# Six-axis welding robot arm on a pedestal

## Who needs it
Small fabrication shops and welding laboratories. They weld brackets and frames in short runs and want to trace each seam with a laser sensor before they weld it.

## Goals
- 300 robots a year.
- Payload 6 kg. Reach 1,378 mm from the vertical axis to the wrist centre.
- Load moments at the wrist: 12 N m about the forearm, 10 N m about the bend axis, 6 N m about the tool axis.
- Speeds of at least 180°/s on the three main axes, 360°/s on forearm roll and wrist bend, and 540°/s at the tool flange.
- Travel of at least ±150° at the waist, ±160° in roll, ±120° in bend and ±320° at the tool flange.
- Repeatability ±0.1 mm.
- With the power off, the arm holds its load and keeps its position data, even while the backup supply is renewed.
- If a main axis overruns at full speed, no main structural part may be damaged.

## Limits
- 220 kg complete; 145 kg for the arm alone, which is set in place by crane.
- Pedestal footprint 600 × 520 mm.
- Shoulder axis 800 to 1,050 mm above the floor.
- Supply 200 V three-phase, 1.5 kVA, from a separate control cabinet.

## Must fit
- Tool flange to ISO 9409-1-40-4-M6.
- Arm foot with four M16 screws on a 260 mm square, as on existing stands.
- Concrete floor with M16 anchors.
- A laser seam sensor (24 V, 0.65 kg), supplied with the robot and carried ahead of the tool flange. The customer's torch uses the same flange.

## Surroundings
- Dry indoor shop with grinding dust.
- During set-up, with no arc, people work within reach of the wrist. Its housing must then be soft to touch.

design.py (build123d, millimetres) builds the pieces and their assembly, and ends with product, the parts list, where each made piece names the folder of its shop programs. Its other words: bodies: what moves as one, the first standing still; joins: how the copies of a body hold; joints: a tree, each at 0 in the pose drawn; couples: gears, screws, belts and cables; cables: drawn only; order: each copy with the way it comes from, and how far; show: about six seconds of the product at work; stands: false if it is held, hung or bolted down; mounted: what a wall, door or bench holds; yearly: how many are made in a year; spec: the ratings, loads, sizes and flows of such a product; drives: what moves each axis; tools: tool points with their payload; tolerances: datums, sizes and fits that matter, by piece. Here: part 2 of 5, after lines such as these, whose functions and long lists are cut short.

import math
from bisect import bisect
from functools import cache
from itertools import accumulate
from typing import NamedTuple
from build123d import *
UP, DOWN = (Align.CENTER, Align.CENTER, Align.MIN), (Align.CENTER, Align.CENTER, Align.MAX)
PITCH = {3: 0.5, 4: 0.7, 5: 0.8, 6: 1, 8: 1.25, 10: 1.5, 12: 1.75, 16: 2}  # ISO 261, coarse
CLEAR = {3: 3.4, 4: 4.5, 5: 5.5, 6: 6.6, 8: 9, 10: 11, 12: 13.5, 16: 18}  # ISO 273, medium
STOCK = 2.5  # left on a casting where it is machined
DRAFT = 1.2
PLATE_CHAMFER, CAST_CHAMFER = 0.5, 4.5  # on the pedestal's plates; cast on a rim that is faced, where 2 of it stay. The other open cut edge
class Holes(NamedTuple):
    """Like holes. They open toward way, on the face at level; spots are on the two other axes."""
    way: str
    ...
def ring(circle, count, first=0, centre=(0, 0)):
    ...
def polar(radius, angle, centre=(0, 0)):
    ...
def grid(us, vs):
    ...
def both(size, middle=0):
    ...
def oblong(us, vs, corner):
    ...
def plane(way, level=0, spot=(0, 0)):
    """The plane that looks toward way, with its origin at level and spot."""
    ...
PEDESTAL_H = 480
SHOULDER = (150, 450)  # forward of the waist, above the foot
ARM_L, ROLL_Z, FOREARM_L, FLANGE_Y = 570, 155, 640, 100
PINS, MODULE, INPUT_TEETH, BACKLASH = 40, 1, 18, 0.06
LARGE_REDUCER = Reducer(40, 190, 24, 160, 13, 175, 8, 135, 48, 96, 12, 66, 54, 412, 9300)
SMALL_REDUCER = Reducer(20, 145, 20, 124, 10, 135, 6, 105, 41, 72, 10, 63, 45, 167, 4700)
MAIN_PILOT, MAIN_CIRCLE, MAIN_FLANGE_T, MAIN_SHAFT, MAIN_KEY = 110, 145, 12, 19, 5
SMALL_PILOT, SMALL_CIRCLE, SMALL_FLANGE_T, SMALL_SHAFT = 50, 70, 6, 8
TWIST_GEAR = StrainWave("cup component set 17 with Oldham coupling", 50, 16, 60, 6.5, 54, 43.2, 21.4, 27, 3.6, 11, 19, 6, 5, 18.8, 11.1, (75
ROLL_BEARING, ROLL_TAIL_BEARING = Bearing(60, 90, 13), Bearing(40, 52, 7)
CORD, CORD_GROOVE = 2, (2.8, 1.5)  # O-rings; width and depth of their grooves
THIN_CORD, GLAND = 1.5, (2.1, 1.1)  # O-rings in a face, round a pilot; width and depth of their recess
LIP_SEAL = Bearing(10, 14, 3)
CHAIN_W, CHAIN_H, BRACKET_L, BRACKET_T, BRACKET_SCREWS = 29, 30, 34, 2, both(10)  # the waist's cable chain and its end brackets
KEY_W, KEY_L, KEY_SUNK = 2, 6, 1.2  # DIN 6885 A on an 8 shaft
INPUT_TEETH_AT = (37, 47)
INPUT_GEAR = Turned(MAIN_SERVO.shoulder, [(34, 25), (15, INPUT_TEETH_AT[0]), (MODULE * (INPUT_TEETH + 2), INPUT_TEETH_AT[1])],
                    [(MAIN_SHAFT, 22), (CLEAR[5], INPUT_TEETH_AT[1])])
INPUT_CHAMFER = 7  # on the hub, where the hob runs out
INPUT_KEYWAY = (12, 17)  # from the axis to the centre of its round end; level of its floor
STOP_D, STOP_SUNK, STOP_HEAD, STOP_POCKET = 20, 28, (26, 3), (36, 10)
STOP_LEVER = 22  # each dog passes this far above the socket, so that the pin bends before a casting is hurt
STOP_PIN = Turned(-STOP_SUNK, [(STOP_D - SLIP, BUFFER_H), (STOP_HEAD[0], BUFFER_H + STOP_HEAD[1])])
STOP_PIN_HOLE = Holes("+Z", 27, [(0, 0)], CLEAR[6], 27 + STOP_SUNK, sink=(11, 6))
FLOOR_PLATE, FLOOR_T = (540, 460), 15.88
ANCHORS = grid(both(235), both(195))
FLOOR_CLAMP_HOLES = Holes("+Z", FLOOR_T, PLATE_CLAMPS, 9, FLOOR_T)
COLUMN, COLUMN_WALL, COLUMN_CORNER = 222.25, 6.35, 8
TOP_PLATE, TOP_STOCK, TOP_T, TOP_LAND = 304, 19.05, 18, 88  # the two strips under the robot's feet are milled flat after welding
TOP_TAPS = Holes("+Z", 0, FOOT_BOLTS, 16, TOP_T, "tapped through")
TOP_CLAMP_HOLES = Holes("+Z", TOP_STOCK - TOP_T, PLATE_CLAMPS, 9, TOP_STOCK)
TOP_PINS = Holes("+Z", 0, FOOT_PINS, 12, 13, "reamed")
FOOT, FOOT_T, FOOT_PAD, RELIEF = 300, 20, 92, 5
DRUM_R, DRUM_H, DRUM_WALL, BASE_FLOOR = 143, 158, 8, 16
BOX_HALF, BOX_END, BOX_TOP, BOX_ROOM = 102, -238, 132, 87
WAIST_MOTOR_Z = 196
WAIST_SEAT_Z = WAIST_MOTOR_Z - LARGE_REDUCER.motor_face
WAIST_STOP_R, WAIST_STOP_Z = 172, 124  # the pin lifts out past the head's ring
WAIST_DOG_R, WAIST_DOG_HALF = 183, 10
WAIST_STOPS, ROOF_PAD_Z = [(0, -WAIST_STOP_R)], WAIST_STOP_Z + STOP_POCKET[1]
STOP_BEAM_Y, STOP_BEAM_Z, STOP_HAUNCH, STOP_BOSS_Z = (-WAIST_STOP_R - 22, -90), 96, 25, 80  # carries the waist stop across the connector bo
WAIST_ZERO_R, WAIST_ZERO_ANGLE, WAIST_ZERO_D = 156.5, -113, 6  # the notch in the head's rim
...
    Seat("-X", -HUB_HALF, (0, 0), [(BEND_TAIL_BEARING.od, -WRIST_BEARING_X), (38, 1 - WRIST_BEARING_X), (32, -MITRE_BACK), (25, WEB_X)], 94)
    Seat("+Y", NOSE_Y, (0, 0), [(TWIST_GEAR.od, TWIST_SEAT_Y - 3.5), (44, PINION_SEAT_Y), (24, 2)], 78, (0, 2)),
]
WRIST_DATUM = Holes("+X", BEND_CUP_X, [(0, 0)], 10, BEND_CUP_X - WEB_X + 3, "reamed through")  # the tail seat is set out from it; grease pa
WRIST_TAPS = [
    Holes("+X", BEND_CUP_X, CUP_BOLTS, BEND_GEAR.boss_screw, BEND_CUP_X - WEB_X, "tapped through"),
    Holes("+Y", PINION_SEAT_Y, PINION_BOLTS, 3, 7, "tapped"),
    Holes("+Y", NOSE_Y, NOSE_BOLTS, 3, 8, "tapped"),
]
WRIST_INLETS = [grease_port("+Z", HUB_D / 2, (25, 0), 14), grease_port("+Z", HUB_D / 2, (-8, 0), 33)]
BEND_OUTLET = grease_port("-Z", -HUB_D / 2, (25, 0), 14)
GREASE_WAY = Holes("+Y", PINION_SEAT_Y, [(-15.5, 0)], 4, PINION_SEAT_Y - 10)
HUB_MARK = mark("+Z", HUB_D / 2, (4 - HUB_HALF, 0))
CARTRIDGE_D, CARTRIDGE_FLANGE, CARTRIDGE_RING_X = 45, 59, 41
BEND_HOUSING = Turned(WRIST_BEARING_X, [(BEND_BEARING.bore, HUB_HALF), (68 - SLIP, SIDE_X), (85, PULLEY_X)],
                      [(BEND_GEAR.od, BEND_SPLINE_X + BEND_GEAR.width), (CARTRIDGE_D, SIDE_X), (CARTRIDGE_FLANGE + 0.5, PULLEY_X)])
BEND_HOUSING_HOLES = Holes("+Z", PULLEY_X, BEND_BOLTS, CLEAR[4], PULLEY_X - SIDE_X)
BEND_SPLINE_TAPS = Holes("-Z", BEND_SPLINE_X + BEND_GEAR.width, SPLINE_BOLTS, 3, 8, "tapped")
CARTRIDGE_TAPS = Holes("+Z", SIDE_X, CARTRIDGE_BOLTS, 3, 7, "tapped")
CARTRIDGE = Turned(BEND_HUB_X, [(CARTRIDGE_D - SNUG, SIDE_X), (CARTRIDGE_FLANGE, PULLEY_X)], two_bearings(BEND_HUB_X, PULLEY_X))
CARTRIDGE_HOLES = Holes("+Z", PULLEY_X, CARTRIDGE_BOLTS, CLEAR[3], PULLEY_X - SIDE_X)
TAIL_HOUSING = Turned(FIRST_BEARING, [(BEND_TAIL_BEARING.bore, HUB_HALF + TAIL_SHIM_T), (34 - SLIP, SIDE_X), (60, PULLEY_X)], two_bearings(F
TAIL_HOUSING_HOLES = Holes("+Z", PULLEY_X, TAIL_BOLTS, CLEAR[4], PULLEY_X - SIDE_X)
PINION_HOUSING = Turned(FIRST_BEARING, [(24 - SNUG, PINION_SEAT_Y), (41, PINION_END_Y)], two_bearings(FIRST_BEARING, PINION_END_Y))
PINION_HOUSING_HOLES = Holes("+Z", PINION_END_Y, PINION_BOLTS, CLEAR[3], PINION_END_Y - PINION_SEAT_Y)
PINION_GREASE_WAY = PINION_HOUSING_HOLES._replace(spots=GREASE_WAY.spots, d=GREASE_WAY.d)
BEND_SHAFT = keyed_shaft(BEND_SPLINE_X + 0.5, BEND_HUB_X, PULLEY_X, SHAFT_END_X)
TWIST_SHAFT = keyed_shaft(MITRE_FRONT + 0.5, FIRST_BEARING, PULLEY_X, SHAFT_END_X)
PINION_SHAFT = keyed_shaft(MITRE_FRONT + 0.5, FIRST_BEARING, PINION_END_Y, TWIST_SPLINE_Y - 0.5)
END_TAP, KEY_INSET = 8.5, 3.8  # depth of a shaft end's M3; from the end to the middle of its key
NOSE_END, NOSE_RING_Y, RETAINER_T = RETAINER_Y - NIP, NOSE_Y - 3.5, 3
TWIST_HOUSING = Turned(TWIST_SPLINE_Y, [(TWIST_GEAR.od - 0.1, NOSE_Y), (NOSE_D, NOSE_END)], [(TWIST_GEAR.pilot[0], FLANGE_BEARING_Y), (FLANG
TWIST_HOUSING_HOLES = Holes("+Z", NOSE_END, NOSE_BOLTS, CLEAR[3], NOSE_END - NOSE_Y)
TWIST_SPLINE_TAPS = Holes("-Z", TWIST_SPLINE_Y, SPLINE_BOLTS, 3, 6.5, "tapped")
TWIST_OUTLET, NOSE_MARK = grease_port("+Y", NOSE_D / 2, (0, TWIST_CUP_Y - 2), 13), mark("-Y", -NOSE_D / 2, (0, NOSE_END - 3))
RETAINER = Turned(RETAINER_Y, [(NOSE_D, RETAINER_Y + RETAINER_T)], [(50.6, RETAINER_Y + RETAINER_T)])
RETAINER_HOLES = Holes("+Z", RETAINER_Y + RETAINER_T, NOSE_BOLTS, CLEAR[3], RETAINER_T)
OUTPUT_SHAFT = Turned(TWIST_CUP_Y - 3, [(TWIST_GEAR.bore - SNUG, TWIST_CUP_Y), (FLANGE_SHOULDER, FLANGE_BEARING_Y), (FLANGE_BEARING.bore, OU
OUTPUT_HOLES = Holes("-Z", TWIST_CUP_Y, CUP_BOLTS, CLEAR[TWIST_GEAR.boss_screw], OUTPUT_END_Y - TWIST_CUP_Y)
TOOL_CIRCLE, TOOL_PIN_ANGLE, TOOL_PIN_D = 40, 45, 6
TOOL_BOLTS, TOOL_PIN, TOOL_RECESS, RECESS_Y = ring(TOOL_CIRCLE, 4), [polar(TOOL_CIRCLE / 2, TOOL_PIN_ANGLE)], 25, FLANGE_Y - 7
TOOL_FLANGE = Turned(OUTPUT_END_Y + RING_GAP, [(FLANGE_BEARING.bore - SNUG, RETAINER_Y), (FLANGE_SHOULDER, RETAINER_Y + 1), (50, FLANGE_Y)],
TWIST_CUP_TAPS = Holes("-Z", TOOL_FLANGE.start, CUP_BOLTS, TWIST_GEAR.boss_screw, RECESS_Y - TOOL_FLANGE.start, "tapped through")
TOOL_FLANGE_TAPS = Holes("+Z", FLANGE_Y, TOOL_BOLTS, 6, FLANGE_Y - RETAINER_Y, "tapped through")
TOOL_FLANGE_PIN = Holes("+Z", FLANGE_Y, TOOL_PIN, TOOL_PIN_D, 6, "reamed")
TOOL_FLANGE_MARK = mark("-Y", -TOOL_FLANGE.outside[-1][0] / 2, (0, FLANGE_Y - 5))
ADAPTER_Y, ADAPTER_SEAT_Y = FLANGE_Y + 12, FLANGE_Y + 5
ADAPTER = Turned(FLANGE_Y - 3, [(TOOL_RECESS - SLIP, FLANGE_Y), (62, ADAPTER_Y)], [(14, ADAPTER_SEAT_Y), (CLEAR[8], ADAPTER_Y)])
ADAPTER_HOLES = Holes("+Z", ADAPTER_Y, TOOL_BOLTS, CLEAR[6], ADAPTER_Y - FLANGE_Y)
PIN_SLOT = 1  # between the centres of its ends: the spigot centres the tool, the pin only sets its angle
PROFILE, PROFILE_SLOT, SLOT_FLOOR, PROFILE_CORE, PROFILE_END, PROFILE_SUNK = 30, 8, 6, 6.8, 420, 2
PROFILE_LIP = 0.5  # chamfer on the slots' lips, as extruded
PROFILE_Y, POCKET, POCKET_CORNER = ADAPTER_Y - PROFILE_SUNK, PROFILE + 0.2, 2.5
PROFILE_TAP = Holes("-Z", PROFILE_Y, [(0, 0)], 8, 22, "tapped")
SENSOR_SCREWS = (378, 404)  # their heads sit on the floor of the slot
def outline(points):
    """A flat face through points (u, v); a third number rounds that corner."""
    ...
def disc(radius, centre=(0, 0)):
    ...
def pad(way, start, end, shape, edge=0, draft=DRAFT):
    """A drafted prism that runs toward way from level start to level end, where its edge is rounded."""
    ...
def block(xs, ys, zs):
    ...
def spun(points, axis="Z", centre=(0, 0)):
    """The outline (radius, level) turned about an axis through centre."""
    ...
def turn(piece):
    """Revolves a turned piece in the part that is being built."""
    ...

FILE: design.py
def drill(*groups):
    """Cuts holes in the part that is being built."""
    for holes in groups:
        with Locations(*[plane(holes.way, holes.level, spot) for spot in holes.spots]):
            if holes.sink:
                Cylinder(holes.sink[0] / 2, holes.sink[1] + 0.5, align=UP, mode=Mode.SUBTRACT)
            Cylinder(holes.d / 2, holes.depth, align=DOWN, mode=Mode.SUBTRACT)
            if holes.mouth:
                Cone(holes.d / 4, holes.mouth / 2, (holes.mouth / 2 - holes.d / 4) / math.tan(math.radians(30)), align=DOWN, mode=Mode.SUBTRACT)
            if holes.kind == "tapped":
                Cylinder(tap_drill(holes.d) / 2, drilled_depth(holes), align=DOWN, mode=Mode.SUBTRACT)


def tap_drill(d):
    return round(d - PITCH[d] + 0.01, 1)


def drilled_depth(holes):
    return holes.passage or holes.depth + 2 * PITCH[holes.d]


def bore(*seats):
    """Faces and bores seats in the part that is being built."""
    for seat in seats:
        out = 1 if seat.way[0] == "+" else -1
        top = STOCK + 4
        corners, level = [(0, top), (seat.faced / 2, top), (seat.faced / 2, 0)] if seat.faced else [(0, 0)], 0
        for k, (d, floor) in enumerate(seat.steps):
            corners += [(d / 2 + lead, level), (d / 2, level - lead)] if (lead := seat.lead_in(k)) else [(d / 2, level)]
            corners += [(d / 2, level := out * (floor - seat.level))]
        at = plane(seat.way, seat.level, seat.centre).location * Rot(0, 0, 17)
        revolve(at * Plane.XZ.location * outline(corners + [(0, level)]), Axis(at), mode=Mode.SUBTRACT)


def cord_groove(seat, level):
    """Cuts an O-ring's groove in a pilot."""
    width, depth = CORD_GROOVE
    revolve(Plane.XZ * outline(oblong((seat / 2 - depth, seat), both(width / 2, level), 0)), Axis.Z, mode=Mode.SUBTRACT)


def skim(way, level, us, vs, height=STOCK + 3):
    """Takes the stock off a flat face in the part that is being built."""
    add(pad(way, level, level + (height if way[0] == "+" else -height), oblong(us, vs, 9.5), draft=0), mode=Mode.SUBTRACT)


def section(x, y0, y1, z0, z1, n):
    """A rounded outline across X, drafted both ways from z = 0. n: 2 is an ellipse, 6 nearly square."""
    y, half, edges = (y0 + y1) / 2, (y1 - y0) / 2, []
    for high in (z1, z0):
        lean = math.tan(math.radians(DRAFT)) * abs(high)
        turns = [k * math.pi / 400 for k in range(401)]
        rise = [abs(math.sin(t)) ** (2 / n) if 0 < k < 400 else 0 for k, t in enumerate(turns)]
        fine = [Vector(x, y + (half - lean * r) * math.copysign(abs(math.cos(t)) ** (2 / n), math.cos(t)), high * r) for t, r in zip(turns, rise)]
        run = [0, *accumulate((b - a).length for a, b in zip(fine, fine[1:]))]
        spots = [(bisect(run, s := run[-1] * k / 16) - 1, s) for k in range(1, 16)]
        points = [fine[0], *(fine[i] + (fine[i + 1] - fine[i]) * ((s - run[i]) / (run[i + 1] - run[i])) for i, s in spots), fine[-1]]
        ways = [Vector(0, -lean, way * high).normalized() * (run[-1] / 16) for way in (1, -1)]
        edges.append(Edge.make_spline(points, ways, parameters=list(range(17)), scale=False))
    return Wire(edges)


def flowing(rows, at, count=20):
    """A smooth solid along X of the plane at, through rows (x, y0, y1, z0, z1, n), which it never overshoots."""
    rates = [[(v - u) / (b[0] - a[0]) for u, v in zip(a, b)] for a, b in zip(rows, rows[1:])]
    slopes = [rates[0], *([2 * p * q / (p + q) if p * q > 0 else 0 for p, q in zip(a, b)] for a, b in zip(rates, rates[1:])), rates[-1]]
    wires = []
    for i in range(count):
        x = rows[0][0] + (rows[-1][0] - rows[0][0]) * i / (count - 1)
        k = min(bisect([row[0] for row in rows], x), len(rows) - 1) - 1
        h = rows[k + 1][0] - rows[k][0]
        t = (x - rows[k][0]) / h
        wires.append(at * section(*[(1 + 2 * t) * (1 - t) ** 2 * a + t * (1 - t) ** 2 * h * p + t * t * (3 - 2 * t) * b + t * t * (t - 1) * h * q
                                    for a, b, p, q in zip(rows[k], rows[k + 1], slopes[k], slopes[k + 1])]))
    return Solid.make_loft(wires)


def flank(teeth, thinned, steps=4):
    """Points (radius, angle from the tooth's middle) up one involute flank of 20 degrees."""
    pitch, pressure = MODULE * teeth / 2, math.radians(20)
    base, root, tip = pitch * math.cos(pressure), pitch - 1.25 * MODULE, pitch + MODULE
    half = (math.pi * MODULE / 2 - thinned) / (2 * pitch) + math.tan(pressure) - pressure
    low = max(base, root)
    radii = [low + (tip - low) * (k / steps) ** 1.5 for k in range(steps + 1)]
    points = [(r, half - math.tan(math.acos(base / r)) + math.acos(base / r)) for r in radii]
    return [(root, half)] * (root < base) + points


def gear_outline(teeth):
    """A spur gear with a tooth on +x."""
    side = flank(teeth, BACKLASH)
    with BuildSketch() as flat:
        with BuildLine():
            for k in range(teeth):
                rising, falling, following = ([polar(r, 360 * n / teeth + sense * math.degrees(a)) for r, a in side] for n, sense in ((k, -1), (k, 1), (k + 1, -1)))
                Spline(*rising)
                RadiusArc(rising[-1], falling[-1], -side[-1][0])
                Spline(*falling[::-1])
                RadiusArc(falling[0], following[0], -side[0][0])
        make_face()
    return flat.sketch


# ---------------------------------------------------------------- pedestal


def floor_plate_blank():
    with BuildPart() as plate:
        with BuildSketch():
            RectangleRounded(*FLOOR_PLATE, 12)
            with Locations(*ANCHORS):
                Circle(CLEAR[16] / 2, mode=Mode.SUBTRACT)
        extrude(amount=FLOOR_T)
    return plate.part


def make_floor_plate():
    with BuildPart() as plate:
        add(floor_plate_blank())
        chamfer([edge for face in plate.faces().filter_by(Plane.XY) for edge in face.outer_wire().edges()], PLATE_CHAMFER)
        drill(FLOOR_CLAMP_HOLES)
    return plate.part


def make_column():
    with BuildPart() as column:
        with BuildSketch():
            RectangleRounded(COLUMN, COLUMN, COLUMN_CORNER)
            RectangleRounded(COLUMN - 2 * COLUMN_WALL, COLUMN - 2 * COLUMN_WALL, COLUMN_CORNER - COLUMN_WALL, mode=Mode.SUBTRACT)
        extrude(amount=PEDESTAL_H - FLOOR_T - TOP_T)
    return column.part


def top_plate_blank():
    with BuildPart() as plate:
        with BuildSketch(Plane.XY.offset(-TOP_T)):
            RectangleRounded(TOP_PLATE, TOP_PLATE, 6)
            Circle(40, mode=Mode.SUBTRACT)  # vents the column
        extrude(amount=TOP_STOCK)
    return plate.part


def make_top_plate():
    with BuildPart() as plate:
        add(top_plate_blank())
        chamfer(plate.faces().sort_by(Axis.Z)[0].outer_wire().edges(), PLATE_CHAMFER)
        chamfer(plate.faces().sort_by(Axis.Z)[-1].outer_wire().edges(), PLATE_CHAMFER + TOP_STOCK - TOP_T)
        for side in (1, -1):
            skim("+Z", 0, both(TOP_PLATE), sorted((side * TOP_LAND, side * TOP_PLATE)))
        drill(TOP_CLAMP_HOLES, TOP_TAPS, TOP_PINS)
    return plate.part


# ---------------------------------------------------------------- base


@cache
def base_outside():
    with BuildPart() as base:
        add(pad("+Z", RELIEF, FOOT_T + 2, oblong(both(FOOT / 2), both(FOOT / 2), 12), 3))
        for x, y in grid((-1, 1), (-1, 1)):
            add(pad("-Z", RELIEF, -STOCK, oblong(sorted((x * FOOT_PAD, x * (FOOT / 2 - 1))), sorted((y * FOOT_PAD, y * (FOOT / 2 - 1))), 12)))
        add(spun([(0, FOOT_T), (DRUM_R + 6.5, FOOT_T), (DRUM_R + 2.5, FOOT_T + 8, 6), (DRUM_R, DRUM_H, 2), (0, DRUM_H)]))
        add(pad("+Z", RELIEF, BOX_TOP - 4, oblong(both(BOX_HALF - 5), (BOX_END + 20, -90), 6), 5))  # neck
        add(pad("+Z", RELIEF, BOX_TOP, oblong(both(BOX_HALF + 3), (BOX_END - 5, BOX_END + 43), 4), 2))  # connector box
        add(pad("+Z", BOX_TOP - 8, BOX_TOP + 14, oblong((-92, -56), (-206, -178), 5), 3))  # pad on the box
        add(pad("+Z", BOX_TOP - 8, ROOF_PAD_Z, disc(24, WAIST_STOPS[0]), 1))
        add(pad("+Z", BOX_TOP - 8, ROOF_PAD_Z, disc(12, polar(WAIST_ZERO_R - 3, WAIST_ZERO_ANGLE)), 1))
    return base.part


@cache
def base_rooms():
    """The cable room round the reducer with the connector box, and the room under the boss."""
    boss_top, boss_r = BASE_SEAT.level + STOCK, 78
    beam_end = [(BOX_ROOM - STOP_HAUNCH, STOP_BEAM_Z), (BOX_ROOM, STOP_BEAM_Z - STOP_HAUNCH), (BOX_ROOM, BOX_TOP)]
    with BuildPart() as cable_room:
        add(pad("-Y", -96, BOX_END - 30, oblong(both(BOX_ROOM), (BASE_FLOOR + 1, BOX_TOP - 12), 6), draft=0))
        add(pad("+Y", *STOP_BEAM_Y, beam_end + [(-x, z) for x, z in reversed(beam_end)], draft=0), mode=Mode.SUBTRACT)
        add(pad("-Z", STOP_BEAM_Z, STOP_BOSS_Z, disc(21, WAIST_STOPS[0]), 8), mode=Mode.SUBTRACT)
        add(spun([(0, boss_top), (boss_r, boss_top, 2), (boss_r + 2, BASE_FLOOR, 6), (DRUM_R - DRUM_WALL + 2.5, BASE_FLOOR, 5), (DRUM_R - DRUM_WALL, DRUM_H),
                  (DRUM_R - DRUM_WALL - 1, DRUM_H + 30), (0, DRUM_H + 30)]))
    under = BASE_CARRIER_HOLES.level - STOCK
    return cable_room.part, spun([(0, -30), (66, -30), (67, RELIEF), (66, under, 5), (0, under)])


@cache
def base_casting():
    with BuildPart() as casting:
        add(base_outside())
        add(base_rooms(), mode=Mode.SUBTRACT)
    return casting.part


def make_base():
    with BuildPart() as base:
        add(base_casting())
        skim("-Z", 0, both(FOOT), both(FOOT))
        skim("-Y", BOX_END, both(FOOT), (-20, DRUM_H), 10)
        bore(BASE_SEAT, *BASE_STOP_SOCKETS)
        drill(BASE_CARRIER_HOLES, BASE_FOOT_HOLES, BASE_PIN_HOLES, BASE_CLAMP_HOLES, BASE_STOP_TAP, BASE_ZERO_HOLE, BASE_BRACKET_TAPS, BASE_EARTH_TAP, BASE_PANEL_TAPS)
    return base.part


@cache
def make_stop_pin():
    with BuildPart() as pin:
        turn(STOP_PIN)
        drill(STOP_PIN_HOLE)
    return pin.part


def make_connector_plate():
    with BuildPart() as plate:
        with BuildSketch():
            RectangleRounded(*PANEL, 3)
            with Locations(*PANEL_SCREWS):
                Circle(CLEAR[5] / 2, mode=Mode.SUBTRACT)
            with Locations(*SOCKETS):
                RectangleRounded(*SOCKET_CUTOUT, 2, mode=Mode.SUBTRACT)
            for spot, d in [(USER_SOCKET, 23), *PANEL_PORTS, *[(spot, STANDOFF_SHANK) for spot in STANDOFFS]]:
                with Locations(spot):
                    Circle(d / 2, mode=Mode.SUBTRACT)
        extrude(amount=PANEL_T)
        drill(*PANEL_TAPS)
    return plate.part


def make_battery_board():
    with BuildPart() as board:
        with BuildSketch():
            Rectangle(*BOARD)
            with Locations(*BOARD_HOLES):
                Circle(3.2 / 2, mode=Mode.SUBTRACT)
        extrude(amount=BOARD_T)
    return board.part


# ---------------------------------------------------------------- turning head


def tub_plan(inset=0):
    right = [(x - inset, y - math.copysign(inset, y) * (abs(y) > 100), max(corner - inset, 4)) for x, y, corner in CHEEK_PLAN]
    return [*right, (0, right[-1][1] + 1.7, 0), *[(-x, y, corner) for x, y, corner in right[::-1]]]


def tub_flare(inset=0):
    """The cheeks and the front wall grow out of the ring."""
    low = RING_TOP if inset else RING_PLATE
    return spun([(0, low), (RING_R - 13 - inset + (low - RING_PLATE) / 2, low, 5 * bool(inset)), (RING_R + 137 - inset, RING_PLATE + 300), (0, RING_PLATE + 300)])


def mirrored(shape):
    return [shape, mirror(shape, Plane.YZ, mode=Mode.PRIVATE)]


@cache
def head_outside():
    with BuildPart() as tub:
        add(mirrored(pad("+X", 0, CHEEK_X + 10, CHEEK_SIDE)))
        add(pad("+Z", RING_PLATE, 420, tub_plan(), draft=0), mode=Mode.INTERSECT)
        add(tub_flare(), mode=Mode.INTERSECT)
        rim = [edge for face in tub.faces() if face.normal_at().Z > 0.3 for edge in face.edges()]
        fillet([edge for edge in rim if rim.count(edge) == 1 and abs(edge.center().X) > REAR_BLOCK[0]], 4)
    with BuildPart() as head:
        add(spun([(0, RING_Z), (RING_R, RING_Z, 2), (RING_R, RING_PLATE, 2), (RING_R - 4, RING_PLATE + 0.5), (RING_R - 4, RING_TOP - 1.5, 5), (0, RING_TOP + 2)]))
        add(tub.part)
        add(pad("-X", -90, -CHEEK_X - 26, oblong((-20, 104), (202, 302), 16), 12))  # room for the waist motor's leads
        add(pad("-X", -90, -176, oblong((101, 134), (244, 274), 7), 5))  # sling lug
        add(pad("+X", 70, HEAD_COVER_X + STOCK, HEAD_COVER, draft=0))
        add(mirrored(pad("+X", 0, WAIST_DOG_HALF, oblong((RING_R - 7, WAIST_DOG_R), (WAIST_STOP_Z + STOP_LEVER, RING_PLATE - 2), 4))))  # waist dog
        add(mirrored(pad("+X", 0, 2 * WAIST_DOG_HALF, oblong((RING_R - 12, WAIST_DOG_R + 1), (RING_Z + 1, RING_TOP - 2), 4), 2)))  # its root
    return head.part


@cache
def head_rooms():
    """The room between the cheeks and the room under the ring; each runs out into its core print."""
    with BuildPart() as inside:
        add(pad("+Z", RING_TOP, 472, tub_plan(CHEEK_WALL), draft=0))
        add(tub_flare(CHEEK_WALL), mode=Mode.INTERSECT)
        add(pad("-Y", -80, -175, [(-73, 214, 6), (-30, 214), (-30, 266), (73, 266, 6), (73, 472), (-73, 472)], draft=0))
        add(pad("-X", -80, -CHEEK_X - 16, oblong((-10, 94), (212, 292), 6), 3, draft=0))
    return inside.part, spun([(0, WAIST_SEAT_Z - 33), (RING_R - 8, WAIST_SEAT_Z - 30), (RING_R - 8, RING_PLATE, 4), (0, RING_PLATE)])


def reducer_room(reducer, level, way, centre, radius, reach):
    """What a core leaves open from a reducer's seat, at level, through the grease room of that radius to its motor."""
    out = 1 if way[0] == "+" else -1
    pilot, gears, motor = reducer.pilot / 2 - STOCK, reducer.motor_face - MOTOR_WALL, MAIN_PILOT / 2 - STOCK
    corners = [(0, reach), (pilot, reach), (pilot, -reducer.pilot_l - 12), (radius, 9 - gears, 3), (radius, -gears, 3), (motor, -gears), (motor, -reducer.motor_face - 20), (0, -reducer.motor_face - 20)]
    return spun([(r, level + out * z, *corner) for r, z, *corner in corners], way[1], centre)


@cache
def head_bosses():
    """What stands in those rooms: the housings of both reducers, the cable block and the posts of the transport bar."""
    half, back, front, top = REAR_BLOCK
    with BuildPart() as bosses:
        add(spun([(0, WAIST_SEAT_Z - STOCK), (98, WAIST_SEAT_Z - STOCK, 1.5), (100, RING_PLATE - 6), (106, RING_PLATE + 1), (90, RING_TOP - 1), (84, WAIST_MOTOR_Z + STOCK), (0, WAIST_MOTOR_Z + STOCK)]))
        add(spun([(0, SHOULDER_MOTOR_X - STOCK), (84, SHOULDER_MOTOR_X - STOCK), (87.5, -5), (HOUSING_R + 1, -5, 5), (HOUSING_R - 1, HOUSING_END, 3), (0, HOUSING_END)], "X", SHOULDER))
        add(mirrored(pad("+X", 0, half, oblong((back, front), (RING_PLATE + 3, top + 1), 9), 7)))
        add(pad("+X", *EAR_X, [(140, 540), (150, 559), (240, 553, 12), (246, 528, 10), (230, 500)], 3, draft=0))  # lifting ear
        add(pad("+X", 2, 13, [(104, 380), (104, 330, 20), (170, 250), (174, 250), (174, 380)], draft=0))  # web under the shoulder
        add(Pos(*LEDGE) * Rot(0, 0, LEDGE_TURN) * pad("+Z", LEDGE_Z - LEDGE_T, LEDGE_Z, oblong((-6, 36), both(8), 3), draft=0))
        add(Rot(0, 0, HEAD_BRACKET_ANGLE) * pad("-Z", RING_PLATE + 1, HEAD_BRACKET_Z, oblong(both(CHAIN_W / 2, LOOP_R), both(BRACKET_L / 2 + 2), 4), draft=0))
        for spot in SHOULDER_STOPS:
            add(pad("+X", SHOULDER_STOP_X - STOP_SUNK - 18, SHOULDER_STOP_X + STOCK, disc(21, spot), 1, draft=0))
        add(pad("+Z", HEAD_KEY_HOLE.level - 10, HEAD_KEY_HOLE.level, disc(HEAD_KEY_HOLE.d / 2 + 3, HEAD_KEY_HOLE.spots[0])))  # a flat for the key hole's drill to start on
        add(mirrored(pad("+X", 72, CHEEK_X - 3, [(BAR_Y - STOCK, 392), (BAR_Y - STOCK, 453, 3), (BAR_Y + 27, 453, 8), (BAR_Y + 27, 380), (BAR_Y + 6, 372)], 3, draft=0)))
    return bosses.part


@cache
def head_ways():
    """The grease rooms and cable ways."""
    half, back, front, top = REAR_BLOCK
    return (reducer_room(LARGE_REDUCER, WAIST_SEAT_Z, "-Z", (0, 0), 89, 20), reducer_room(LARGE_REDUCER, SHOULDER_SEAT_X, "+X", SHOULDER, 92, 70),
            pad("+Z", RING_TOP + 3, top - 9, [(9 - half, back + 9, 5), (half - 9, back + 9, 5), (half - 9, -110), (half + 4, -103), (half + 4, front + 1), (9 - half, front + 1)], draft=0),
            pad("+Z", RING_PLATE - 9, RING_TOP + 20, oblong(both(28), (-139, -103), 12), draft=0),
            pad("+X", 75, HEAD_COVER_X + 26, disc(26, HEAD_WINDOW)))


@cache
def head_casting():
    with BuildPart() as casting:
        add(head_outside())
        add(head_rooms(), mode=Mode.SUBTRACT)
        add(head_bosses())
        for way in head_ways():
            add(way, mode=Mode.SUBTRACT)
    return casting.part


def make_turning_head():
    with BuildPart() as head:
        add(head_casting())
        skim("+X", HEAD_COVER_X, (-120, 50), (190, 385))
        skim("-Y", BAR_Y, both(BAR[0] / 2 + 10), (BAR_SCREWS[0][1] - BAR[1] / 2 - 6, 470), 20)
        bore(WAIST_SEAT, WAIST_MOTOR_FACE, SHOULDER_SEAT, SHOULDER_MOTOR_FACE, *SHOULDER_STOP_SOCKETS)
        with BuildSketch(Plane.XY.offset(RING_Z)):  # zero notch
            SlotCenterPoint(polar(WAIST_ZERO_R + 2, WAIST_ZERO_ANGLE), WAIST_ZERO, WAIST_ZERO_D)
        extrude(amount=RING_PLATE + 1 - RING_Z, mode=Mode.SUBTRACT)
        drill(WAIST_CASE_TAPS, WAIST_MOTOR_TAPS, WAIST_PORTS, SHOULDER_CASE_TAPS, SHOULDER_MOTOR_TAPS, SHOULDER_PORTS, SHOULDER_STOP_TAPS, HEAD_KEY_HOLE, HEAD_ZERO_HOLE,
              HEAD_COVER_TAPS, HEAD_BRACKET_TAPS, LEDGE_TAP, EXIT_CLIP_TAP, BAR_TAPS, HEAD_CLAMP_HOLES, EYEBOLT_TAP)
    return head.part


def make_transport_bar():
    with BuildPart() as bar:
        with BuildSketch():
            RectangleRounded(*BAR, 2)
            with Locations(*[(x, 0) for x, z in BAR_SCREWS]):
                Circle(CLEAR[10] / 2, mode=Mode.SUBTRACT)
        extrude(amount=BAR_T)
    return bar.part


# ---------------------------------------------------------------- cast covers, each with its rim on z = 0


class Cover(NamedTuple):
    shape: object
    height: float
    edge: float
    screws: Holes
    boss: float
    notch: tuple = ()  # x, y and top of a cable way in the rim


HEAD_COVER_CAST = Cover(HEAD_COVER, HEAD_COVER_H, 14, Holes("+Z", 8, HEAD_COVER_SCREWS, CLEAR[5], 8, sink=(10, HEAD_COVER_H - 8)), 9,
                        ((10, 40), both(15, HEAD_EXIT_Z), 34))
REAR_CAP_CAST = Cover(disc(CAP_D / 2), CAP_H, 28, Holes("+Z", 8.5, CAP_SCREWS, CLEAR[3], 8.5, sink=(6.2, CAP_H - 8)), 6.5)
SIDE_COVER_CAST = Cover([(y - FOREARM_L, z, corner) for y, z, corner in SIDE_OUTLINE], SIDE_COVER_H, JACKET_CORNER,
                        Holes("+Z", 5, [(y - FOREARM_L, z) for y, z in SIDE_SCREWS], CLEAR[5], 5, sink=(9.5, SIDE_COVER_H - 5)), 7.2)


def cover_outside(cover):
    return pad("+Z", -STOCK, cover.height, cover.shape, cover.edge)


def cover_room(cover):
    with BuildSketch() as inner:
        add(outline(cover.shape) if isinstance(cover.shape, list) else cover.shape)
        offset(amount=-COVER_WALL)
    with BuildPart() as room:
        add(pad("+Z", -STOCK, cover.height - COVER_WALL, inner.sketch, cover.edge - COVER_WALL))
        with Locations(*[(*spot, -STOCK) for spot in cover.screws.spots]):
            Cone(cover.boss - 0.5, cover.boss - 0.5 + (cover.height + STOCK) * math.tan(math.radians(DRAFT)), cover.height + STOCK, align=UP, mode=Mode.SUBTRACT)
        if cover.notch:
            add(pad("+Z", -STOCK, cover.notch[2], oblong(*cover.notch[:2], 0), 4))
    return room.part


def cover_casting(cover):
    with BuildPart() as casting:
        add(cover_outside(cover))
        add(cover_room(cover), mode=Mode.SUBTRACT)
    return casting.part


def finished_cover(cover):
    with BuildPart() as finished:
        add(cover_casting(cover))
        split(bisect_by=Plane.XY)
        drill(cover.screws)
    return finished.part


def make_head_cover():
    return finished_cover(HEAD_COVER_CAST)


def make_rear_cap():
    return finished_cover(REAR_CAP_CAST)


@cache
def make_side_cover():
    return finished_cover(SIDE_COVER_CAST)


# ---------------------------------------------------------------- lower arm

ARM_PLANE = Plane((0, 0, 0), x_dir=(0, 0, 1), z_dir=(0, 1, 0))


def hub(face, back, radius, height):
    """Its back is drafted both ways from the parting."""
    fall = (radius + 5) * math.tan(math.radians(DRAFT))
    with BuildPart() as boss:
        add(spun([(0, face - STOCK), (radius, face - STOCK), (radius, back + 0.3, 7), (0, back + 0.3)], "X", (0, height)))
        roof = [(face - 10, -radius - 5), (back - fall, -radius - 5), (back, 0), (back - fall, radius + 5), (face - 10, radius + 5)]
        add(pad("+Z", *both(radius + 5, height), roof, draft=0), mode=Mode.INTERSECT)
    return boss.part


@cache
def arm_outside():
    with BuildPart() as arm:
        add(flowing([(z, x0, x1, -half, half, 6) for z, x0, x1, half in ARM_ROWS], ARM_PLANE, 30))
        add(hub(ARM_SHOULDER_SEAT.level, 150, SHOULDER_HUB_R, 0))
        add(hub(ARM_ELBOW_SEAT.level, 114, ELBOW_HUB_R, ARM_L))
        (a, b, c, d), (low, high) = oblong(both(ARM_COVER[0] / 2 + 1), both(ARM_COVER[1] / 2 + 1, ARM_COVER_Z), 8), both(ARM_COVER[1] / 2 + 2, ARM_COVER_Z)
        add(pad("+X", 168, ARM_COVER_X + STOCK, [a, (0, low), b, c, (0, high), d]))
    return arm.part


@cache
def arm_pockets():
    """The pockets in the inner face, between the cross ribs and the long rib."""
    with BuildPart() as pockets:
        for low, high in zip(ARM_RIBS, ARM_RIBS[1:]):
            for ys in ((-POCKET_HALF, -RIB / 2), (RIB / 2, POCKET_HALF)):
                add(pad("+X", 80, 140, oblong(ys, (low + RIB / 2, high - RIB / 2), 6), draft=0))
        with BuildSketch(Plane.XZ):
            with BuildLine():
                floor = Spline(*[(x0 + POCKET_DEPTH, z) for z, x0, x1, half in ARM_ROWS[2:-1]])
                Polyline(floor @ 1, (60, (floor @ 1).Y), (60, (floor @ 0).Y), floor @ 0)
            make_face()
        extrude(amount=POCKET_HALF + 5, both=True, mode=Mode.INTERSECT)
        with Locations(*[plane("+X", 70, spot) for spot in ARM_CLAMP_HOLES.spots]):
            Cylinder(11, 80, align=UP, mode=Mode.SUBTRACT)
    return pockets.part

@cache
def arm_room():
    """The harness runs through the arm, in at the shoulder's window and out at the elbow's."""
    rows = [(z, x0 + POCKET_DEPTH + ARM_WALL, x1 - ARM_WALL - (z > 400), ARM_WALL + 1 - half, half - ARM_WALL - 1, 5) for z, x0, x1, half in ARM_ROWS[2:-2]]
    with BuildPart() as room:
        add(flowing(rows, ARM_PLANE))
        add(pad("+X", ARM_CLIPS[0][0], 205, oblong((-18, 30), (50, 146), 8), draft=0))
        add(pad("+X", 160, 205, oblong(both(21), both(43, ARM_COVER_Z), 8), draft=0))
        add(pad("+X", 127, 205, oblong((-36, 30), (410, 478), 8), draft=0))
        add(pad("+X", 143, 205, oblong((-18, 30), (368, 430), 8), draft=0))
        add(pad("+X", 118, ARM_CLIPS[1][0], oblong((-12, 29), both(9, ARM_CLIPS[1][1]), 4), draft=0), mode=Mode.SUBTRACT)
    return room.part


def arm_dogs():  # they meet the buffers
    return [pad("-X", root, tip, oblong(both(DOG_HALF), both(12, z), 3), 2, draft=0)
            for root, tip, z in ((139, SHOULDER_STOP_X + STOP_LEVER, SHOULDER_STOP_R), (112, ELBOW_STOP_X + STOP_LEVER, ARM_L - ELBOW_STOP_R))]


@cache
def arm_casting():
    with BuildPart() as casting:
        add(arm_outside())
        add(arm_pockets(), mode=Mode.SUBTRACT)
        add(arm_room(), mode=Mode.SUBTRACT)
        add(arm_dogs())
    return casting.part


def make_lower_arm():
    with BuildPart() as arm:
        add(arm_casting())
        skim("+X", ARM_COVER_X, both(50), both(70, ARM_COVER_Z))
        bore(ARM_SHOULDER_SEAT, ARM_ELBOW_SEAT)
        drill(ARM_SHOULDER_HOLES, ARM_ELBOW_HOLES, ARM_COVER_TAPS, ARM_CLAMP_HOLES, *ARM_CLIP_TAPS, ARM_EARTH_TAP, *ARM_ZERO_HOLES)
    return arm.part


def sheet_cover(size, screws, thickness, ports=()):
    with BuildPart() as cover:
        with BuildSketch():
            RectangleRounded(*size, 7)
            with Locations(*screws):
                Circle(CLEAR[4] / 2, mode=Mode.SUBTRACT)
            for spot, d in ports:
                with Locations(spot):
                    Circle(d / 2, mode=Mode.SUBTRACT)
        extrude(amount=thickness)
    return cover.part


def make_arm_cover():
    return sheet_cover(ARM_COVER, ARM_COVER_SCREWS, THIN_SHEET_T)


# ---------------------------------------------------------------- elbow casing and roll unit

CASING_PLANE = Plane((0, 0, 0), x_dir=(0, 1, 0), z_dir=(1, 0, 0))


def elbow_stop_bosses():
    return [pad("+X", 0, socket.level, disc(25, socket.centre), 1) for socket in ELBOW_STOP_SOCKETS]


@cache
def casing_outside():
    neck = [(-30, -40), (-30, -72), (-62, -110), (0, -ROLL_Z), (74, -ROLL_Z - 30), (112, -100, 60), (150, -45)]
    left, right = ELBOW_MOTOR_X - STOCK, ELBOW_SEAT_X + STOCK
    with BuildPart() as casing:
        add(flowing(CASING_ROWS, CASING_PLANE))
        add(spun([(0, left), (BARREL_R - CAST_CHAMFER, left), (BARREL_R, left + CAST_CHAMFER), (BARREL_R + 1, 0), (BARREL_R - 1, 20, 30),
                  (BARREL_R - 6, right - CAST_CHAMFER), (BARREL_R - 6 - CAST_CHAMFER, right), (0, right)], "X", ELBOW_AXIS))
        add([pad("+X", 0, ELBOW_SEAT_X - 3, neck, 5), pad("-X", 0, ELBOW_MOTOR_X + 2, neck, 5)])
        lobe = [(2, 30, 10), (2, 92, 22), (84, 92, 30), (124, 30, 10)]  # carries the leads past the roll gear
        add([pad("+X", 0, 16, lobe, 12), pad("-X", 0, -78, lobe, 16)])
        add(elbow_stop_bosses())
        add(pad("+X", 0, CASING_ZERO_HOLE.level, disc(10, CASING_ZERO_HOLE.spots[0]), 1))
        add(pad("+X", 0, CABLE_PLATE_X + STOCK, oblong(both(CABLE_PLATE[0] / 2 + 2, CABLE_PLATE_AT[0]), both(CABLE_PLATE[1] / 2 + 2), 9)))
        add(pad("-X", 0, ROLL_COVER_X, oblong(both(ROLL_COVER[0] / 2 + 2, ROLL_COVER_AT[0]), both(ROLL_COVER[1] / 2 + 2, ROLL_COVER_AT[1]), 9)))
    return casing.part


@cache
def casing_rooms():
    """The motor room and the cable room, with the bulkhead and the gear tube between them, and the elbow's grease room."""
    wall = CASING_WALL
    rows = [(y, z0 + wall, z1 - wall, x0 + wall, x1 - wall, n) for y, z0, z1, x0, x1, n in CASING_ROWS]
    tube_end = ROLL_TAIL_Y + 13
    with BuildPart() as room:
        add(flowing(rows, CASING_PLANE))
        add(block(both(90), (CASING_BACK + 13, ROLL_BEARING_Y - 12), both(90)), mode=Mode.INTERSECT)
        add(pad("-X", 8, -70, [(9, 30), (9, 85, 15), (80, 85, 24), (114, 30)], 7, draft=0))  # the lobe is hollow on both sides of the bulkhead
        add(pad("+X", -4, 38, [(46, -50), (46, -74, 4), (84, -112, 6), (98, -100, 6), (128, -50)], draft=0))
        add(block(both(90), (BULKHEAD_Y - STOCK, BULKHEAD_Y + 7), both(100)), mode=Mode.SUBTRACT)
        add(spun([(0, BULKHEAD_Y), (48, BULKHEAD_Y), (46, BULKHEAD_Y + 18, 3), (35, BULKHEAD_Y + 21, 4), (33, tube_end, 2), (0, tube_end)], "Y"), mode=Mode.SUBTRACT)
        add(block(both(90), (BULKHEAD_Y, GREASE_RIB_Y + 8), both(8)), mode=Mode.SUBTRACT)  # the roll gear's grease ports run in this rib
        add(elbow_stop_bosses(), mode=Mode.SUBTRACT)
        add(spun([(0, CASING_BACK - 30), (44, CASING_BACK - 30), (44, 0), (23.5, 1), (23.5, tube_end - 6), (28, tube_end + 1), (37.5, CASING_NOSE - 40), (37.5, CASING_NOSE + 30), (0, CASING_NOSE + 30)], "Y"))
        add(pad("+Y", BULKHEAD_Y - 9, BULKHEAD_Y + 24, disc(12, BULKHEAD_WAY), draft=0))
        add(pad("-Z", -50, -84, oblong(both(17, MOTOR_LEAD_WAY[0]), both(18, MOTOR_LEAD_WAY[1]), 8), draft=0))
        add(pad("+X", 40, CABLE_PLATE_X + 26, oblong(both(47, CABLE_PLATE_AT[0]), both(19), 8), draft=0))
        add(pad("-X", -36, ROLL_COVER_X - 26, oblong((ROLL_COVER_AT[0] - 37, ROLL_COVER_AT[0] + 26), both(17, ROLL_COVER_AT[1]), 8), draft=0))
    return room.part, reducer_room(SMALL_REDUCER, ELBOW_SEAT_X, "+X", ELBOW_AXIS, 76.5, 35)


@cache
def casing_casting():
    with BuildPart() as casting:
        add(casing_outside())
        for room in casing_rooms():
            add(room, mode=Mode.SUBTRACT)
    return casting.part


def make_elbow_casing():
    with BuildPart() as casing:
        add(casing_casting())
        skim("+X", CABLE_PLATE_X, both(70, CABLE_PLATE_AT[0]), both(40))
        bore(ELBOW_SEAT, ELBOW_MOTOR_FACE, CASING_BACK_SEAT, CASING_NOSE_SEAT, *ELBOW_STOP_SOCKETS)
        drill(ELBOW_CASE_TAPS, ELBOW_MOTOR_TAPS, ELBOW_PORTS, ELBOW_STOP_TAPS, CAP_TAPS, MOTOR_FLANGE_TAPS, ROLL_SPLINE_TAPS, CLAMP_RING_TAPS, ROLL_COVER_TAPS, CABLE_PLATE_TAPS,
              CASING_ZERO_HOLE, CASING_MARK, *ROLL_PORTS)
    return casing.part


def make_roll_cover():
    return sheet_cover(ROLL_COVER, ROLL_COVER_SCREWS, THIN_SHEET_T)


def make_cable_plate():
    return sheet_cover(CABLE_PLATE, CABLE_PLATE_SCREWS, SHEET_T, CABLE_PORTS)


def make_roll_motor_flange():
    with BuildPart() as flange:
        turn(MOTOR_FLANGE)
        drill(MOTOR_FLANGE_HOLES, ROLL_MOTOR_TAPS)
    return flange.part


def make_roll_shaft():
    first, last, width = ROLL_WINDOW
    with BuildPart() as shaft:
        turn(ROLL_SHAFT)
        with BuildSketch(Plane.XY.offset(ROLL_TAIL_Y)):
            Circle(ROLL_TAIL_BEARING.od / 2)
            Circle(CIRCLIP_GROOVE[0] / 2, mode=Mode.SUBTRACT)
        extrude(amount=-CIRCLIP_GROOVE[1], mode=Mode.SUBTRACT)
        with BuildSketch(Plane.YZ):  # the wrist's leads go in here
            SlotCenterPoint((0, (first + last) / 2), (0, last), width)
        extrude(amount=-30, mode=Mode.SUBTRACT)
        drill(ROLL_CUP_TAPS, ROLL_SHAFT_TAPS)
    return shaft.part


def make_clamp_ring():
    with BuildPart() as clamp:
        turn(CLAMP_RING)
        drill(CLAMP_RING_HOLES)
    return clamp.part


def make_roll_flange():
    with BuildPart() as flange:
        turn(ROLL_FLANGE)
        drill(ROLL_FLANGE_HOLES, ROLL_FLANGE_TAPS, ROLL_FLANGE_PIN, ROLL_FLANGE_MARK)
    return flange.part


# ---------------------------------------------------------------- forearm

COLLAR_Y = ROLL_FACE_Y + FOREARM_FLANGE_T


@cache
def forearm_outside():
    r, flange = TUBE_D / 2, FOREARM_FLANGE / 2
    cast_back = COLLAR_Y + STOCK  # the seat of the screw heads runs out on a slope, and leaves no square edge
    collar = [(HEAD_SEAT_R + 1, cast_back - 0.5), (HEAD_SEAT_R - 2, cast_back + 2), (r, cast_back + 2.5, 1.5)]
    with BuildPart() as gussets:
        add([pad(way, 0, end, oblong(both(GUSSET_T / 2), (GUSSET_Y, UNIT_BACK + 24), 1)) for way, end in (("+Z", UNIT_HALF), ("-Z", -UNIT_HALF))])
        slope = [(GUSSET_Y, r - 1), (UNIT_BACK + 24, UNIT_HALF - 1)]
        add(pad("+X", *both(GUSSET_T), slope + [(y, -z) for y, z in slope[::-1]], draft=0), mode=Mode.INTERSECT)
    with BuildPart() as forearm:
        add(gussets.part)
        add(spun([(0, ROLL_FACE_Y - STOCK), (flange, ROLL_FACE_Y - STOCK), (flange, cast_back - 1), *collar, (r, UNIT_BACK - 20, 30),
                  (UNIT_HALF - 4, UNIT_BACK + 2), (UNIT_HALF - 4, UNIT_BACK + 20), (0, UNIT_BACK + 20)], "Y"))
        add(mirrored(pad("+X", 0, SIDE_X + STOCK, SIDE_OUTLINE, draft=0)))
        for way, end in (("+Z", 60), ("-Z", -60)):  # the fork
            add(pad(way, 0, end, oblong(both(FORK_HALF), (FORK_Y, FOREARM_L + 80), 6), draft=-1), mode=Mode.SUBTRACT)
    return forearm.part


@cache
def forearm_room():
    """The tube's bore, the motor room and its windows."""
    inner, bore_r = SIDE_X - SIDE_WALL, TUBE_BORE / 2
    with BuildPart() as room:
        add(pad("+Y", UNIT_BACK + 12, FORK_Y - 6, oblong(both(inner), both(UNIT_HALF - 6), 8), draft=0))
        add(spun([(0, ROLL_FACE_Y - 30), (bore_r - STOCK, ROLL_FACE_Y - 30), (bore_r - STOCK, ROLL_FACE_Y + 11), (bore_r + 1, ROLL_FACE_Y + 17), (bore_r + 1, UNIT_BACK - 17, 30),
                  (inner - 1, UNIT_BACK + 8), (inner - 1, UNIT_BACK + 14), (0, UNIT_BACK + 14)], "Y"))
        for way, side, motor in (("+X", 1, BEND_MOTOR_Y), ("-X", -1, TWIST_MOTOR_Y)):
            for y, z in SIDE_SCREWS[:4]:
                add(pad(way, side * 30, side * SIDE_X, disc(7, (y, z)), draft=0), mode=Mode.SUBTRACT)
            for y in both(41, motor):  # behind the motor plate's screws
                add(pad(way, side * 32, side * SIDE_X, oblong(both(7, y), both(UNIT_HALF - 2), 0), draft=0), mode=Mode.SUBTRACT)
            add(pad(way, side * 25, side * (SIDE_X + 26), oblong(both(33.5, motor), both(32), 4), draft=0))
        add(pad("+X", 25, SIDE_X + 26, oblong((BEND_MOTOR_Y + 56, FORK_Y - 14), both(26), 8), draft=0))  # hand holes at the plugs
        add(pad("-X", -25, -SIDE_X - 26, oblong((UNIT_BACK + 20, TWIST_MOTOR_Y - 56), both(26), 8), draft=0))
    return room.part


@cache
def forearm_casting():
    with BuildPart() as casting:
        add(forearm_outside())
        add(forearm_room(), mode=Mode.SUBTRACT)
    return casting.part


def make_forearm():
    with BuildPart() as forearm:
        add(forearm_casting())
        for way, x in (("+X", SIDE_X), ("-X", -SIDE_X)):
            skim(way, x, (UNIT_BACK - 10, FOREARM_L + 60), both(60))
        with BuildSketch(plane("+Y", COLLAR_Y)):  # seat of the screw heads
            Circle(FOREARM_FLANGE)
            Circle(HEAD_SEAT_R, mode=Mode.SUBTRACT)
        extrude(amount=6, mode=Mode.SUBTRACT)
        bore(FOREARM_SEAT, *CHEEK_SEATS)
        drill(FOREARM_HOLES, FOREARM_PIN_HOLE, *CHEEK_TAPS, *PLATE_TAPS, *SIDE_TAPS, CHEEK_MARK)
    return forearm.part


@cache
def make_motor_plate():
    with BuildPart() as plate:
        with BuildSketch():
            RectangleRounded(*MOTOR_PLATE, 6)
            Circle(SMALL_PILOT / 2 + 0.15, mode=Mode.SUBTRACT)
            with Locations(*ring(SMALL_CIRCLE, 4, 45)):
                Circle(CLEAR[4] / 2, mode=Mode.SUBTRACT)
            with Locations(*MOTOR_PLATE_SCREWS):
                SlotCenterToCenter(BELT_TAKE_UP, CLEAR[4], mode=Mode.SUBTRACT)
        extrude(amount=SHEET_T)
    return plate.part


def hub_keyway(low, high):
    """Cuts the keyway of an 8 bore, toward +x."""
    add(block((0, SMALL_SHAFT / 2 + 1), both(KEY_W / 2), (low, high)), mode=Mode.SUBTRACT)


@cache
def make_pulley():
    (_, flange_top), (over_teeth, top) = PULLEY.outside[1:]
    lean = math.radians(GROOVE_FLANK)
    apex, mouth = over_teeth / 2 - GROOVE_DEPTH + GROOVE_R - GROOVE_R / math.sin(lean), over_teeth / 2 + 0.5
    groove = outline([(apex, 0, GROOVE_R), *grid([mouth], both((mouth - apex) * math.tan(lean)))])
    with BuildPart() as pulley:
        turn(PULLEY)
        with BuildSketch(Plane.XY.offset(flange_top)):
            with PolarLocations(0, PULLEY_TEETH, start_angle=180 / PULLEY_TEETH):
                add(groove)
        extrude(amount=top, mode=Mode.SUBTRACT)
        hub_keyway(0, top)
    return pulley.part


@cache
def make_pulley_flange():
    with BuildPart() as flange:
        with BuildSketch():
            Circle(PULLEY.outside[1][0] / 2)
            Circle(3.2 / 2, mode=Mode.SUBTRACT)
        extrude(amount=PULLEY_FLANGE_T)
    return flange.part


def wrap(inset, thickness, span):
    """A band round the wrist unit and its covers."""
    half = (SIDE_X + SIDE_COVER_H + inset, UNIT_HALF + inset)
    with BuildPart() as band:
        with BuildSketch(plane("+Y", span[0])):
            RectangleRounded(2 * (half[0] + thickness), 2 * (half[1] + thickness), JACKET_CORNER + inset + thickness)
            RectangleRounded(2 * half[0], 2 * half[1], JACKET_CORNER + inset, mode=Mode.SUBTRACT)
        extrude(amount=span[1] - span[0])
    return band.part


def make_foam_jacket():
    with BuildPart() as jacket:
        add(wrap(-JACKET_GRIP, JACKET_T, JACKET))
        for xs in ((45, SIDE_X + SIDE_COVER_H), (-SIDE_X - SIDE_COVER_H, -45)):  # its lips lie behind the side covers
            add(block(xs, (JACKET[0], UNIT_BACK), both(UNIT_HALF)))
        add(block(both(0.5), JACKET, (0, 2 * UNIT_HALF)), mode=Mode.SUBTRACT)  # its ends meet on top
    return jacket.part


@cache
def make_fork_cap():
    """Foam over the front of a side cover, in that cover's frame. It has removable adhesive inside."""
    with BuildSketch() as outer:
        add(outline(SIDE_COVER_CAST.shape))
        offset(amount=JACKET_T)
    with BuildPart() as cap:
        add(pad("+Z", 0, SIDE_COVER_H + JACKET_T, outer.sketch, JACKET_CORNER + JACKET_T))
        add(cover_outside(SIDE_COVER_CAST), mode=Mode.SUBTRACT)
        add(block((-300, JACKET[1] + 0.5 - FOREARM_L), both(60), (-5, 40)), mode=Mode.SUBTRACT)  # the jacket lies there
    return cap.part


# ---------------------------------------------------------------- wrist


@cache
def wrist_casting():
    with BuildPart() as casting:
        add(spun(oblong((0, HUB_D / 2), both(HUB_HALF + STOCK), 0), "X"))
        add(spun(oblong((0, NOSE_D / 2), (0, NOSE_Y + STOCK), 0), "Y"))
        fillet([edge for edge in casting.edges() if edge.geom_type == GeomType.BSPLINE], 2)
    return casting.part


def make_wrist_body():
    with BuildPart() as body:
        add(wrist_casting())
        bore(*WRIST_SEATS)
        drill(WRIST_DATUM, *WRIST_TAPS, *WRIST_INLETS, BEND_OUTLET, GREASE_WAY, HUB_MARK)
    return body.part


def make_bend_housing():
    with BuildPart() as housing:
        turn(BEND_HOUSING)
        drill(BEND_HOUSING_HOLES, BEND_SPLINE_TAPS, CARTRIDGE_TAPS)
    return housing.part


def make_bend_cartridge():
    with BuildPart() as cartridge:
        turn(CARTRIDGE)
        cord_groove(CARTRIDGE_D, CARTRIDGE_RING_X)
        drill(CARTRIDGE_HOLES)
    return cartridge.part


def make_tail_housing():
    with BuildPart() as housing:
        turn(TAIL_HOUSING)
        drill(TAIL_HOUSING_HOLES)
    return housing.part


def make_pinion_housing():
    with BuildPart() as housing:
        turn(PINION_HOUSING)
        drill(PINION_HOUSING_HOLES, PINION_GREASE_WAY)
    return housing.part


def shaft_taps(shaft):
    return [Holes(way, level, [(0, 0)], 3, END_TAP, "tapped") for way, level in (("-Z", shaft.start), ("+Z", shaft.outside[-1][1]))]


def key_levels(shaft):
    return shaft.start + KEY_INSET, shaft.outside[-1][1] - KEY_INSET


def wrist_shaft(sizes):
    with BuildPart() as shaft:
        turn(sizes)
        with BuildSketch(Plane.YZ.offset(SMALL_SHAFT / 2 - KEY_SUNK)):
            with Locations(*[(0, level) for level in key_levels(sizes)]):
                SlotOverall(KEY_L, KEY_W, rotation=90)
        extrude(amount=KEY_W, mode=Mode.SUBTRACT)
        drill(*shaft_taps(sizes))
    return shaft.part


def make_bend_shaft():
    return wrist_shaft(BEND_SHAFT)


def make_twist_shaft():
    return wrist_shaft(TWIST_SHAFT)


def make_pinion_shaft():
    return wrist_shaft(PINION_SHAFT)


def make_twist_housing():
    with BuildPart() as housing:
        turn(TWIST_HOUSING)
        cord_groove(TWIST_GEAR.od, NOSE_RING_Y)
        drill(TWIST_HOUSING_HOLES, TWIST_SPLINE_TAPS, TWIST_OUTLET, NOSE_MARK)
    return housing.part


def make_bearing_retainer():
    with BuildPart() as retainer:
        turn(RETAINER)
        drill(RETAINER_HOLES)
    return retainer.part


def make_output_shaft():
    with BuildPart() as shaft:
        turn(OUTPUT_SHAFT)
        drill(OUTPUT_HOLES)
    return shaft.part


def make_tool_flange():
    with BuildPart() as flange:
        turn(TOOL_FLANGE)
        drill(TWIST_CUP_TAPS, TOOL_FLANGE_TAPS, TOOL_FLANGE_PIN, TOOL_FLANGE_MARK)
    return flange.part


@cache
def make_input_gear():
    (reach, floor), (hub_d, hub_end) = INPUT_KEYWAY, INPUT_GEAR.outside[0]
    with BuildPart() as gear:
        turn(INPUT_GEAR)
        revolve(Plane.XZ * outline([(hub_d / 2 - INPUT_CHAMFER, hub_end), (hub_d / 2 + 1, hub_end), (hub_d / 2 + 1, hub_end - INPUT_CHAMFER - 1)]), Axis.Z, mode=Mode.SUBTRACT)
        with BuildSketch(Plane.XY.offset(INPUT_TEETH_AT[0])):  # the gaps between the teeth
            Circle(MODULE * INPUT_TEETH)
            add(gear_outline(INPUT_TEETH), mode=Mode.SUBTRACT)
        extrude(amount=INPUT_TEETH_AT[1] - INPUT_TEETH_AT[0], mode=Mode.SUBTRACT)
        with BuildSketch(Plane.XY.offset(floor)):
            SlotCenterPoint((reach / 2, 0), (reach, 0), MAIN_KEY)
        extrude(amount=-floor, mode=Mode.SUBTRACT)
    return gear.part


# ---------------------------------------------------------------- tool


def make_tool_adapter():
    with BuildPart() as adapter:
        turn(ADAPTER)
        with BuildSketch(Plane.XY.offset(PROFILE_Y)):  # keeps the bar from turning
            RectangleRounded(POCKET, POCKET, POCKET_CORNER)
        extrude(amount=PROFILE_SUNK, mode=Mode.SUBTRACT)
        with BuildSketch(Plane.XY.offset(FLANGE_Y)), Locations(*TOOL_PIN):
            SlotCenterToCenter(PIN_SLOT, TOOL_PIN_D, rotation=TOOL_PIN_ANGLE)
        extrude(amount=ADAPTER_Y - FLANGE_Y, mode=Mode.SUBTRACT)
        drill(ADAPTER_HOLES)
    return adapter.part


def profile_outline():
    """Slotted aluminium profile 30 x 30, slot 8."""
    a, s = PROFILE / 2, PROFILE_SLOT / 2
    flank = [(SLOT_FLOOR, s), (a - 4.8, 8.2), (a - 2.2, 8.2), (a - 2.2, s), (a - PROFILE_LIP, s), (a, s + PROFILE_LIP)]
    side = [(a - 2, -a), (a, 2 - a), *[(u, -v) for u, v in flank[::-1]], *flank]
    return [(u * c - v * t, u * t + v * c) for c, t in ((1, 0), (0, 1), (-1, 0), (0, -1)) for u, v in side]


SENSOR_HOLES = Holes("+X", PROFILE / 2, [(0, level) for level in SENSOR_SCREWS], CLEAR[4], PROFILE)


def make_sensor_bar():
    with BuildPart() as bar:
        with BuildSketch(Plane.XY.offset(PROFILE_Y)):
            add(outline(profile_outline()))
            Circle(PROFILE_CORE / 2, mode=Mode.SUBTRACT)
        extrude(amount=PROFILE_END - PROFILE_Y)
        drill(PROFILE_TAP, SENSOR_HOLES)
    return bar.part


# ---------------------------------------------------------------- bought: standard parts

CAP_HEADS = {3: (5.5, 3, 2.5), 4: (7, 4, 3), 5: (8.5, 5, 4), 6: (10, 6, 5), 8: (13, 8, 6), 10: (16, 10, 8), 12: (18, 12, 10), 16: (24, 16, 14)}  # ISO 4762: across, high, key
BUTTON_HEADS = {3: (5.7, 1.65, 2), 4: (7.6, 2.2, 2.5), 5: (9.5, 2.75, 3), 10: (17.5, 5.5, 6)}  # ISO 7380
WASHER_T, NUT_H, ANCHOR_L = 3, 14.8, 40  # M16


@cache
def make_screw(standard, d, length):
    across, high, key = (CAP_HEADS if standard == "ISO4762" else BUTTON_HEADS)[d]
    crown = [(across / 2, high - 0.1 * d), (across / 2 - 0.1 * d, high)] if standard == "ISO4762" else [(across / 2, 0.15 * high), (0.46 * across, 0.45 * high), (0.24 * across, high)]
    with BuildPart() as screw:
        revolve(Plane.XZ * outline([(0, -length), (0.4 * d, -length), (d / 2, 0.1 * d - length), (d / 2, 0), (across / 2, 0), *crown, (0, high)]), Axis.Z)
        with BuildSketch(Plane.XY.offset(high)):
            RegularPolygon(key / 2, 6, major_radius=False)
        extrude(amount=-0.6 * high, mode=Mode.SUBTRACT)
    return screw.part

@cache
def make_washer(hole, across, thickness):
    with BuildPart() as washer:
        Cylinder(across / 2, thickness, align=UP)
        Hole(hole / 2)
    return washer.part


@cache
def make_pin(d, length):
    with BuildPart() as pin:
        Cylinder(d / 2, length, align=UP)
        chamfer(pin.edges().filter_by(GeomType.CIRCLE), d / 10)
    return pin.part


def make_diamond_pin():
    """Its shank is p6, so that it can't turn; its head is g6 and bears toward y only."""
    with BuildPart() as pin:
        add(make_pin(12.02, 12))
        add(Pos(0, 0, 8) * make_pin(11.99, 16))
        for side in (1, -1):
            add(pad("+Z", 12, 24, [(0, 8), (side * 4.6, 0), (0, -8), (side * 8, -8), (side * 8, 8)], draft=0), mode=Mode.SUBTRACT)
    return pin.part


@cache
def make_anchor_nut():
    with BuildPart() as nut:
        with BuildSketch():
            RegularPolygon(12, 6, major_radius=False)
        extrude(amount=NUT_H)
        Hole(8)
    return nut.part


@cache
def make_standoff():
    with BuildPart() as standoff:
        Cylinder(STANDOFF_SHANK / 2, STANDOFF_L, align=UP)
        Hole(1.5)
    return standoff.part


@cache
def make_key():
    with BuildPart() as key:
        with BuildSketch():
            SlotOverall(KEY_L, KEY_W)
        extrude(amount=KEY_W)
    return key.part


@cache
def make_o_ring(seat):
    with BuildPart() as cord:
        Torus(seat / 2 - CORD_GROOVE[1] + CORD / 2, CORD / 2)
    return cord.part


@cache
def make_face_ring(pilot):
    with BuildPart() as cord:
        Torus((pilot + THIN_CORD) / 2, THIN_CORD / 2)
    return cord.part


@cache
def make_lip_seal():
    """Its lip looks toward -z."""
    lip, rim, width = LIP_SEAL.bore / 2 - 0.1, LIP_SEAL.od / 2 + 0.05, LIP_SEAL.width
    with BuildPart() as seal:
        revolve(Plane.XZ * outline([(rim, 0), (rim, width), (lip + 0.7, width), (lip, 0.6), (lip + 0.5, 0.3), (lip + 1.1, width - 0.8), (rim - 0.7, width - 0.8), (rim - 0.7, 0)]), Axis.Z)
    return seal.part
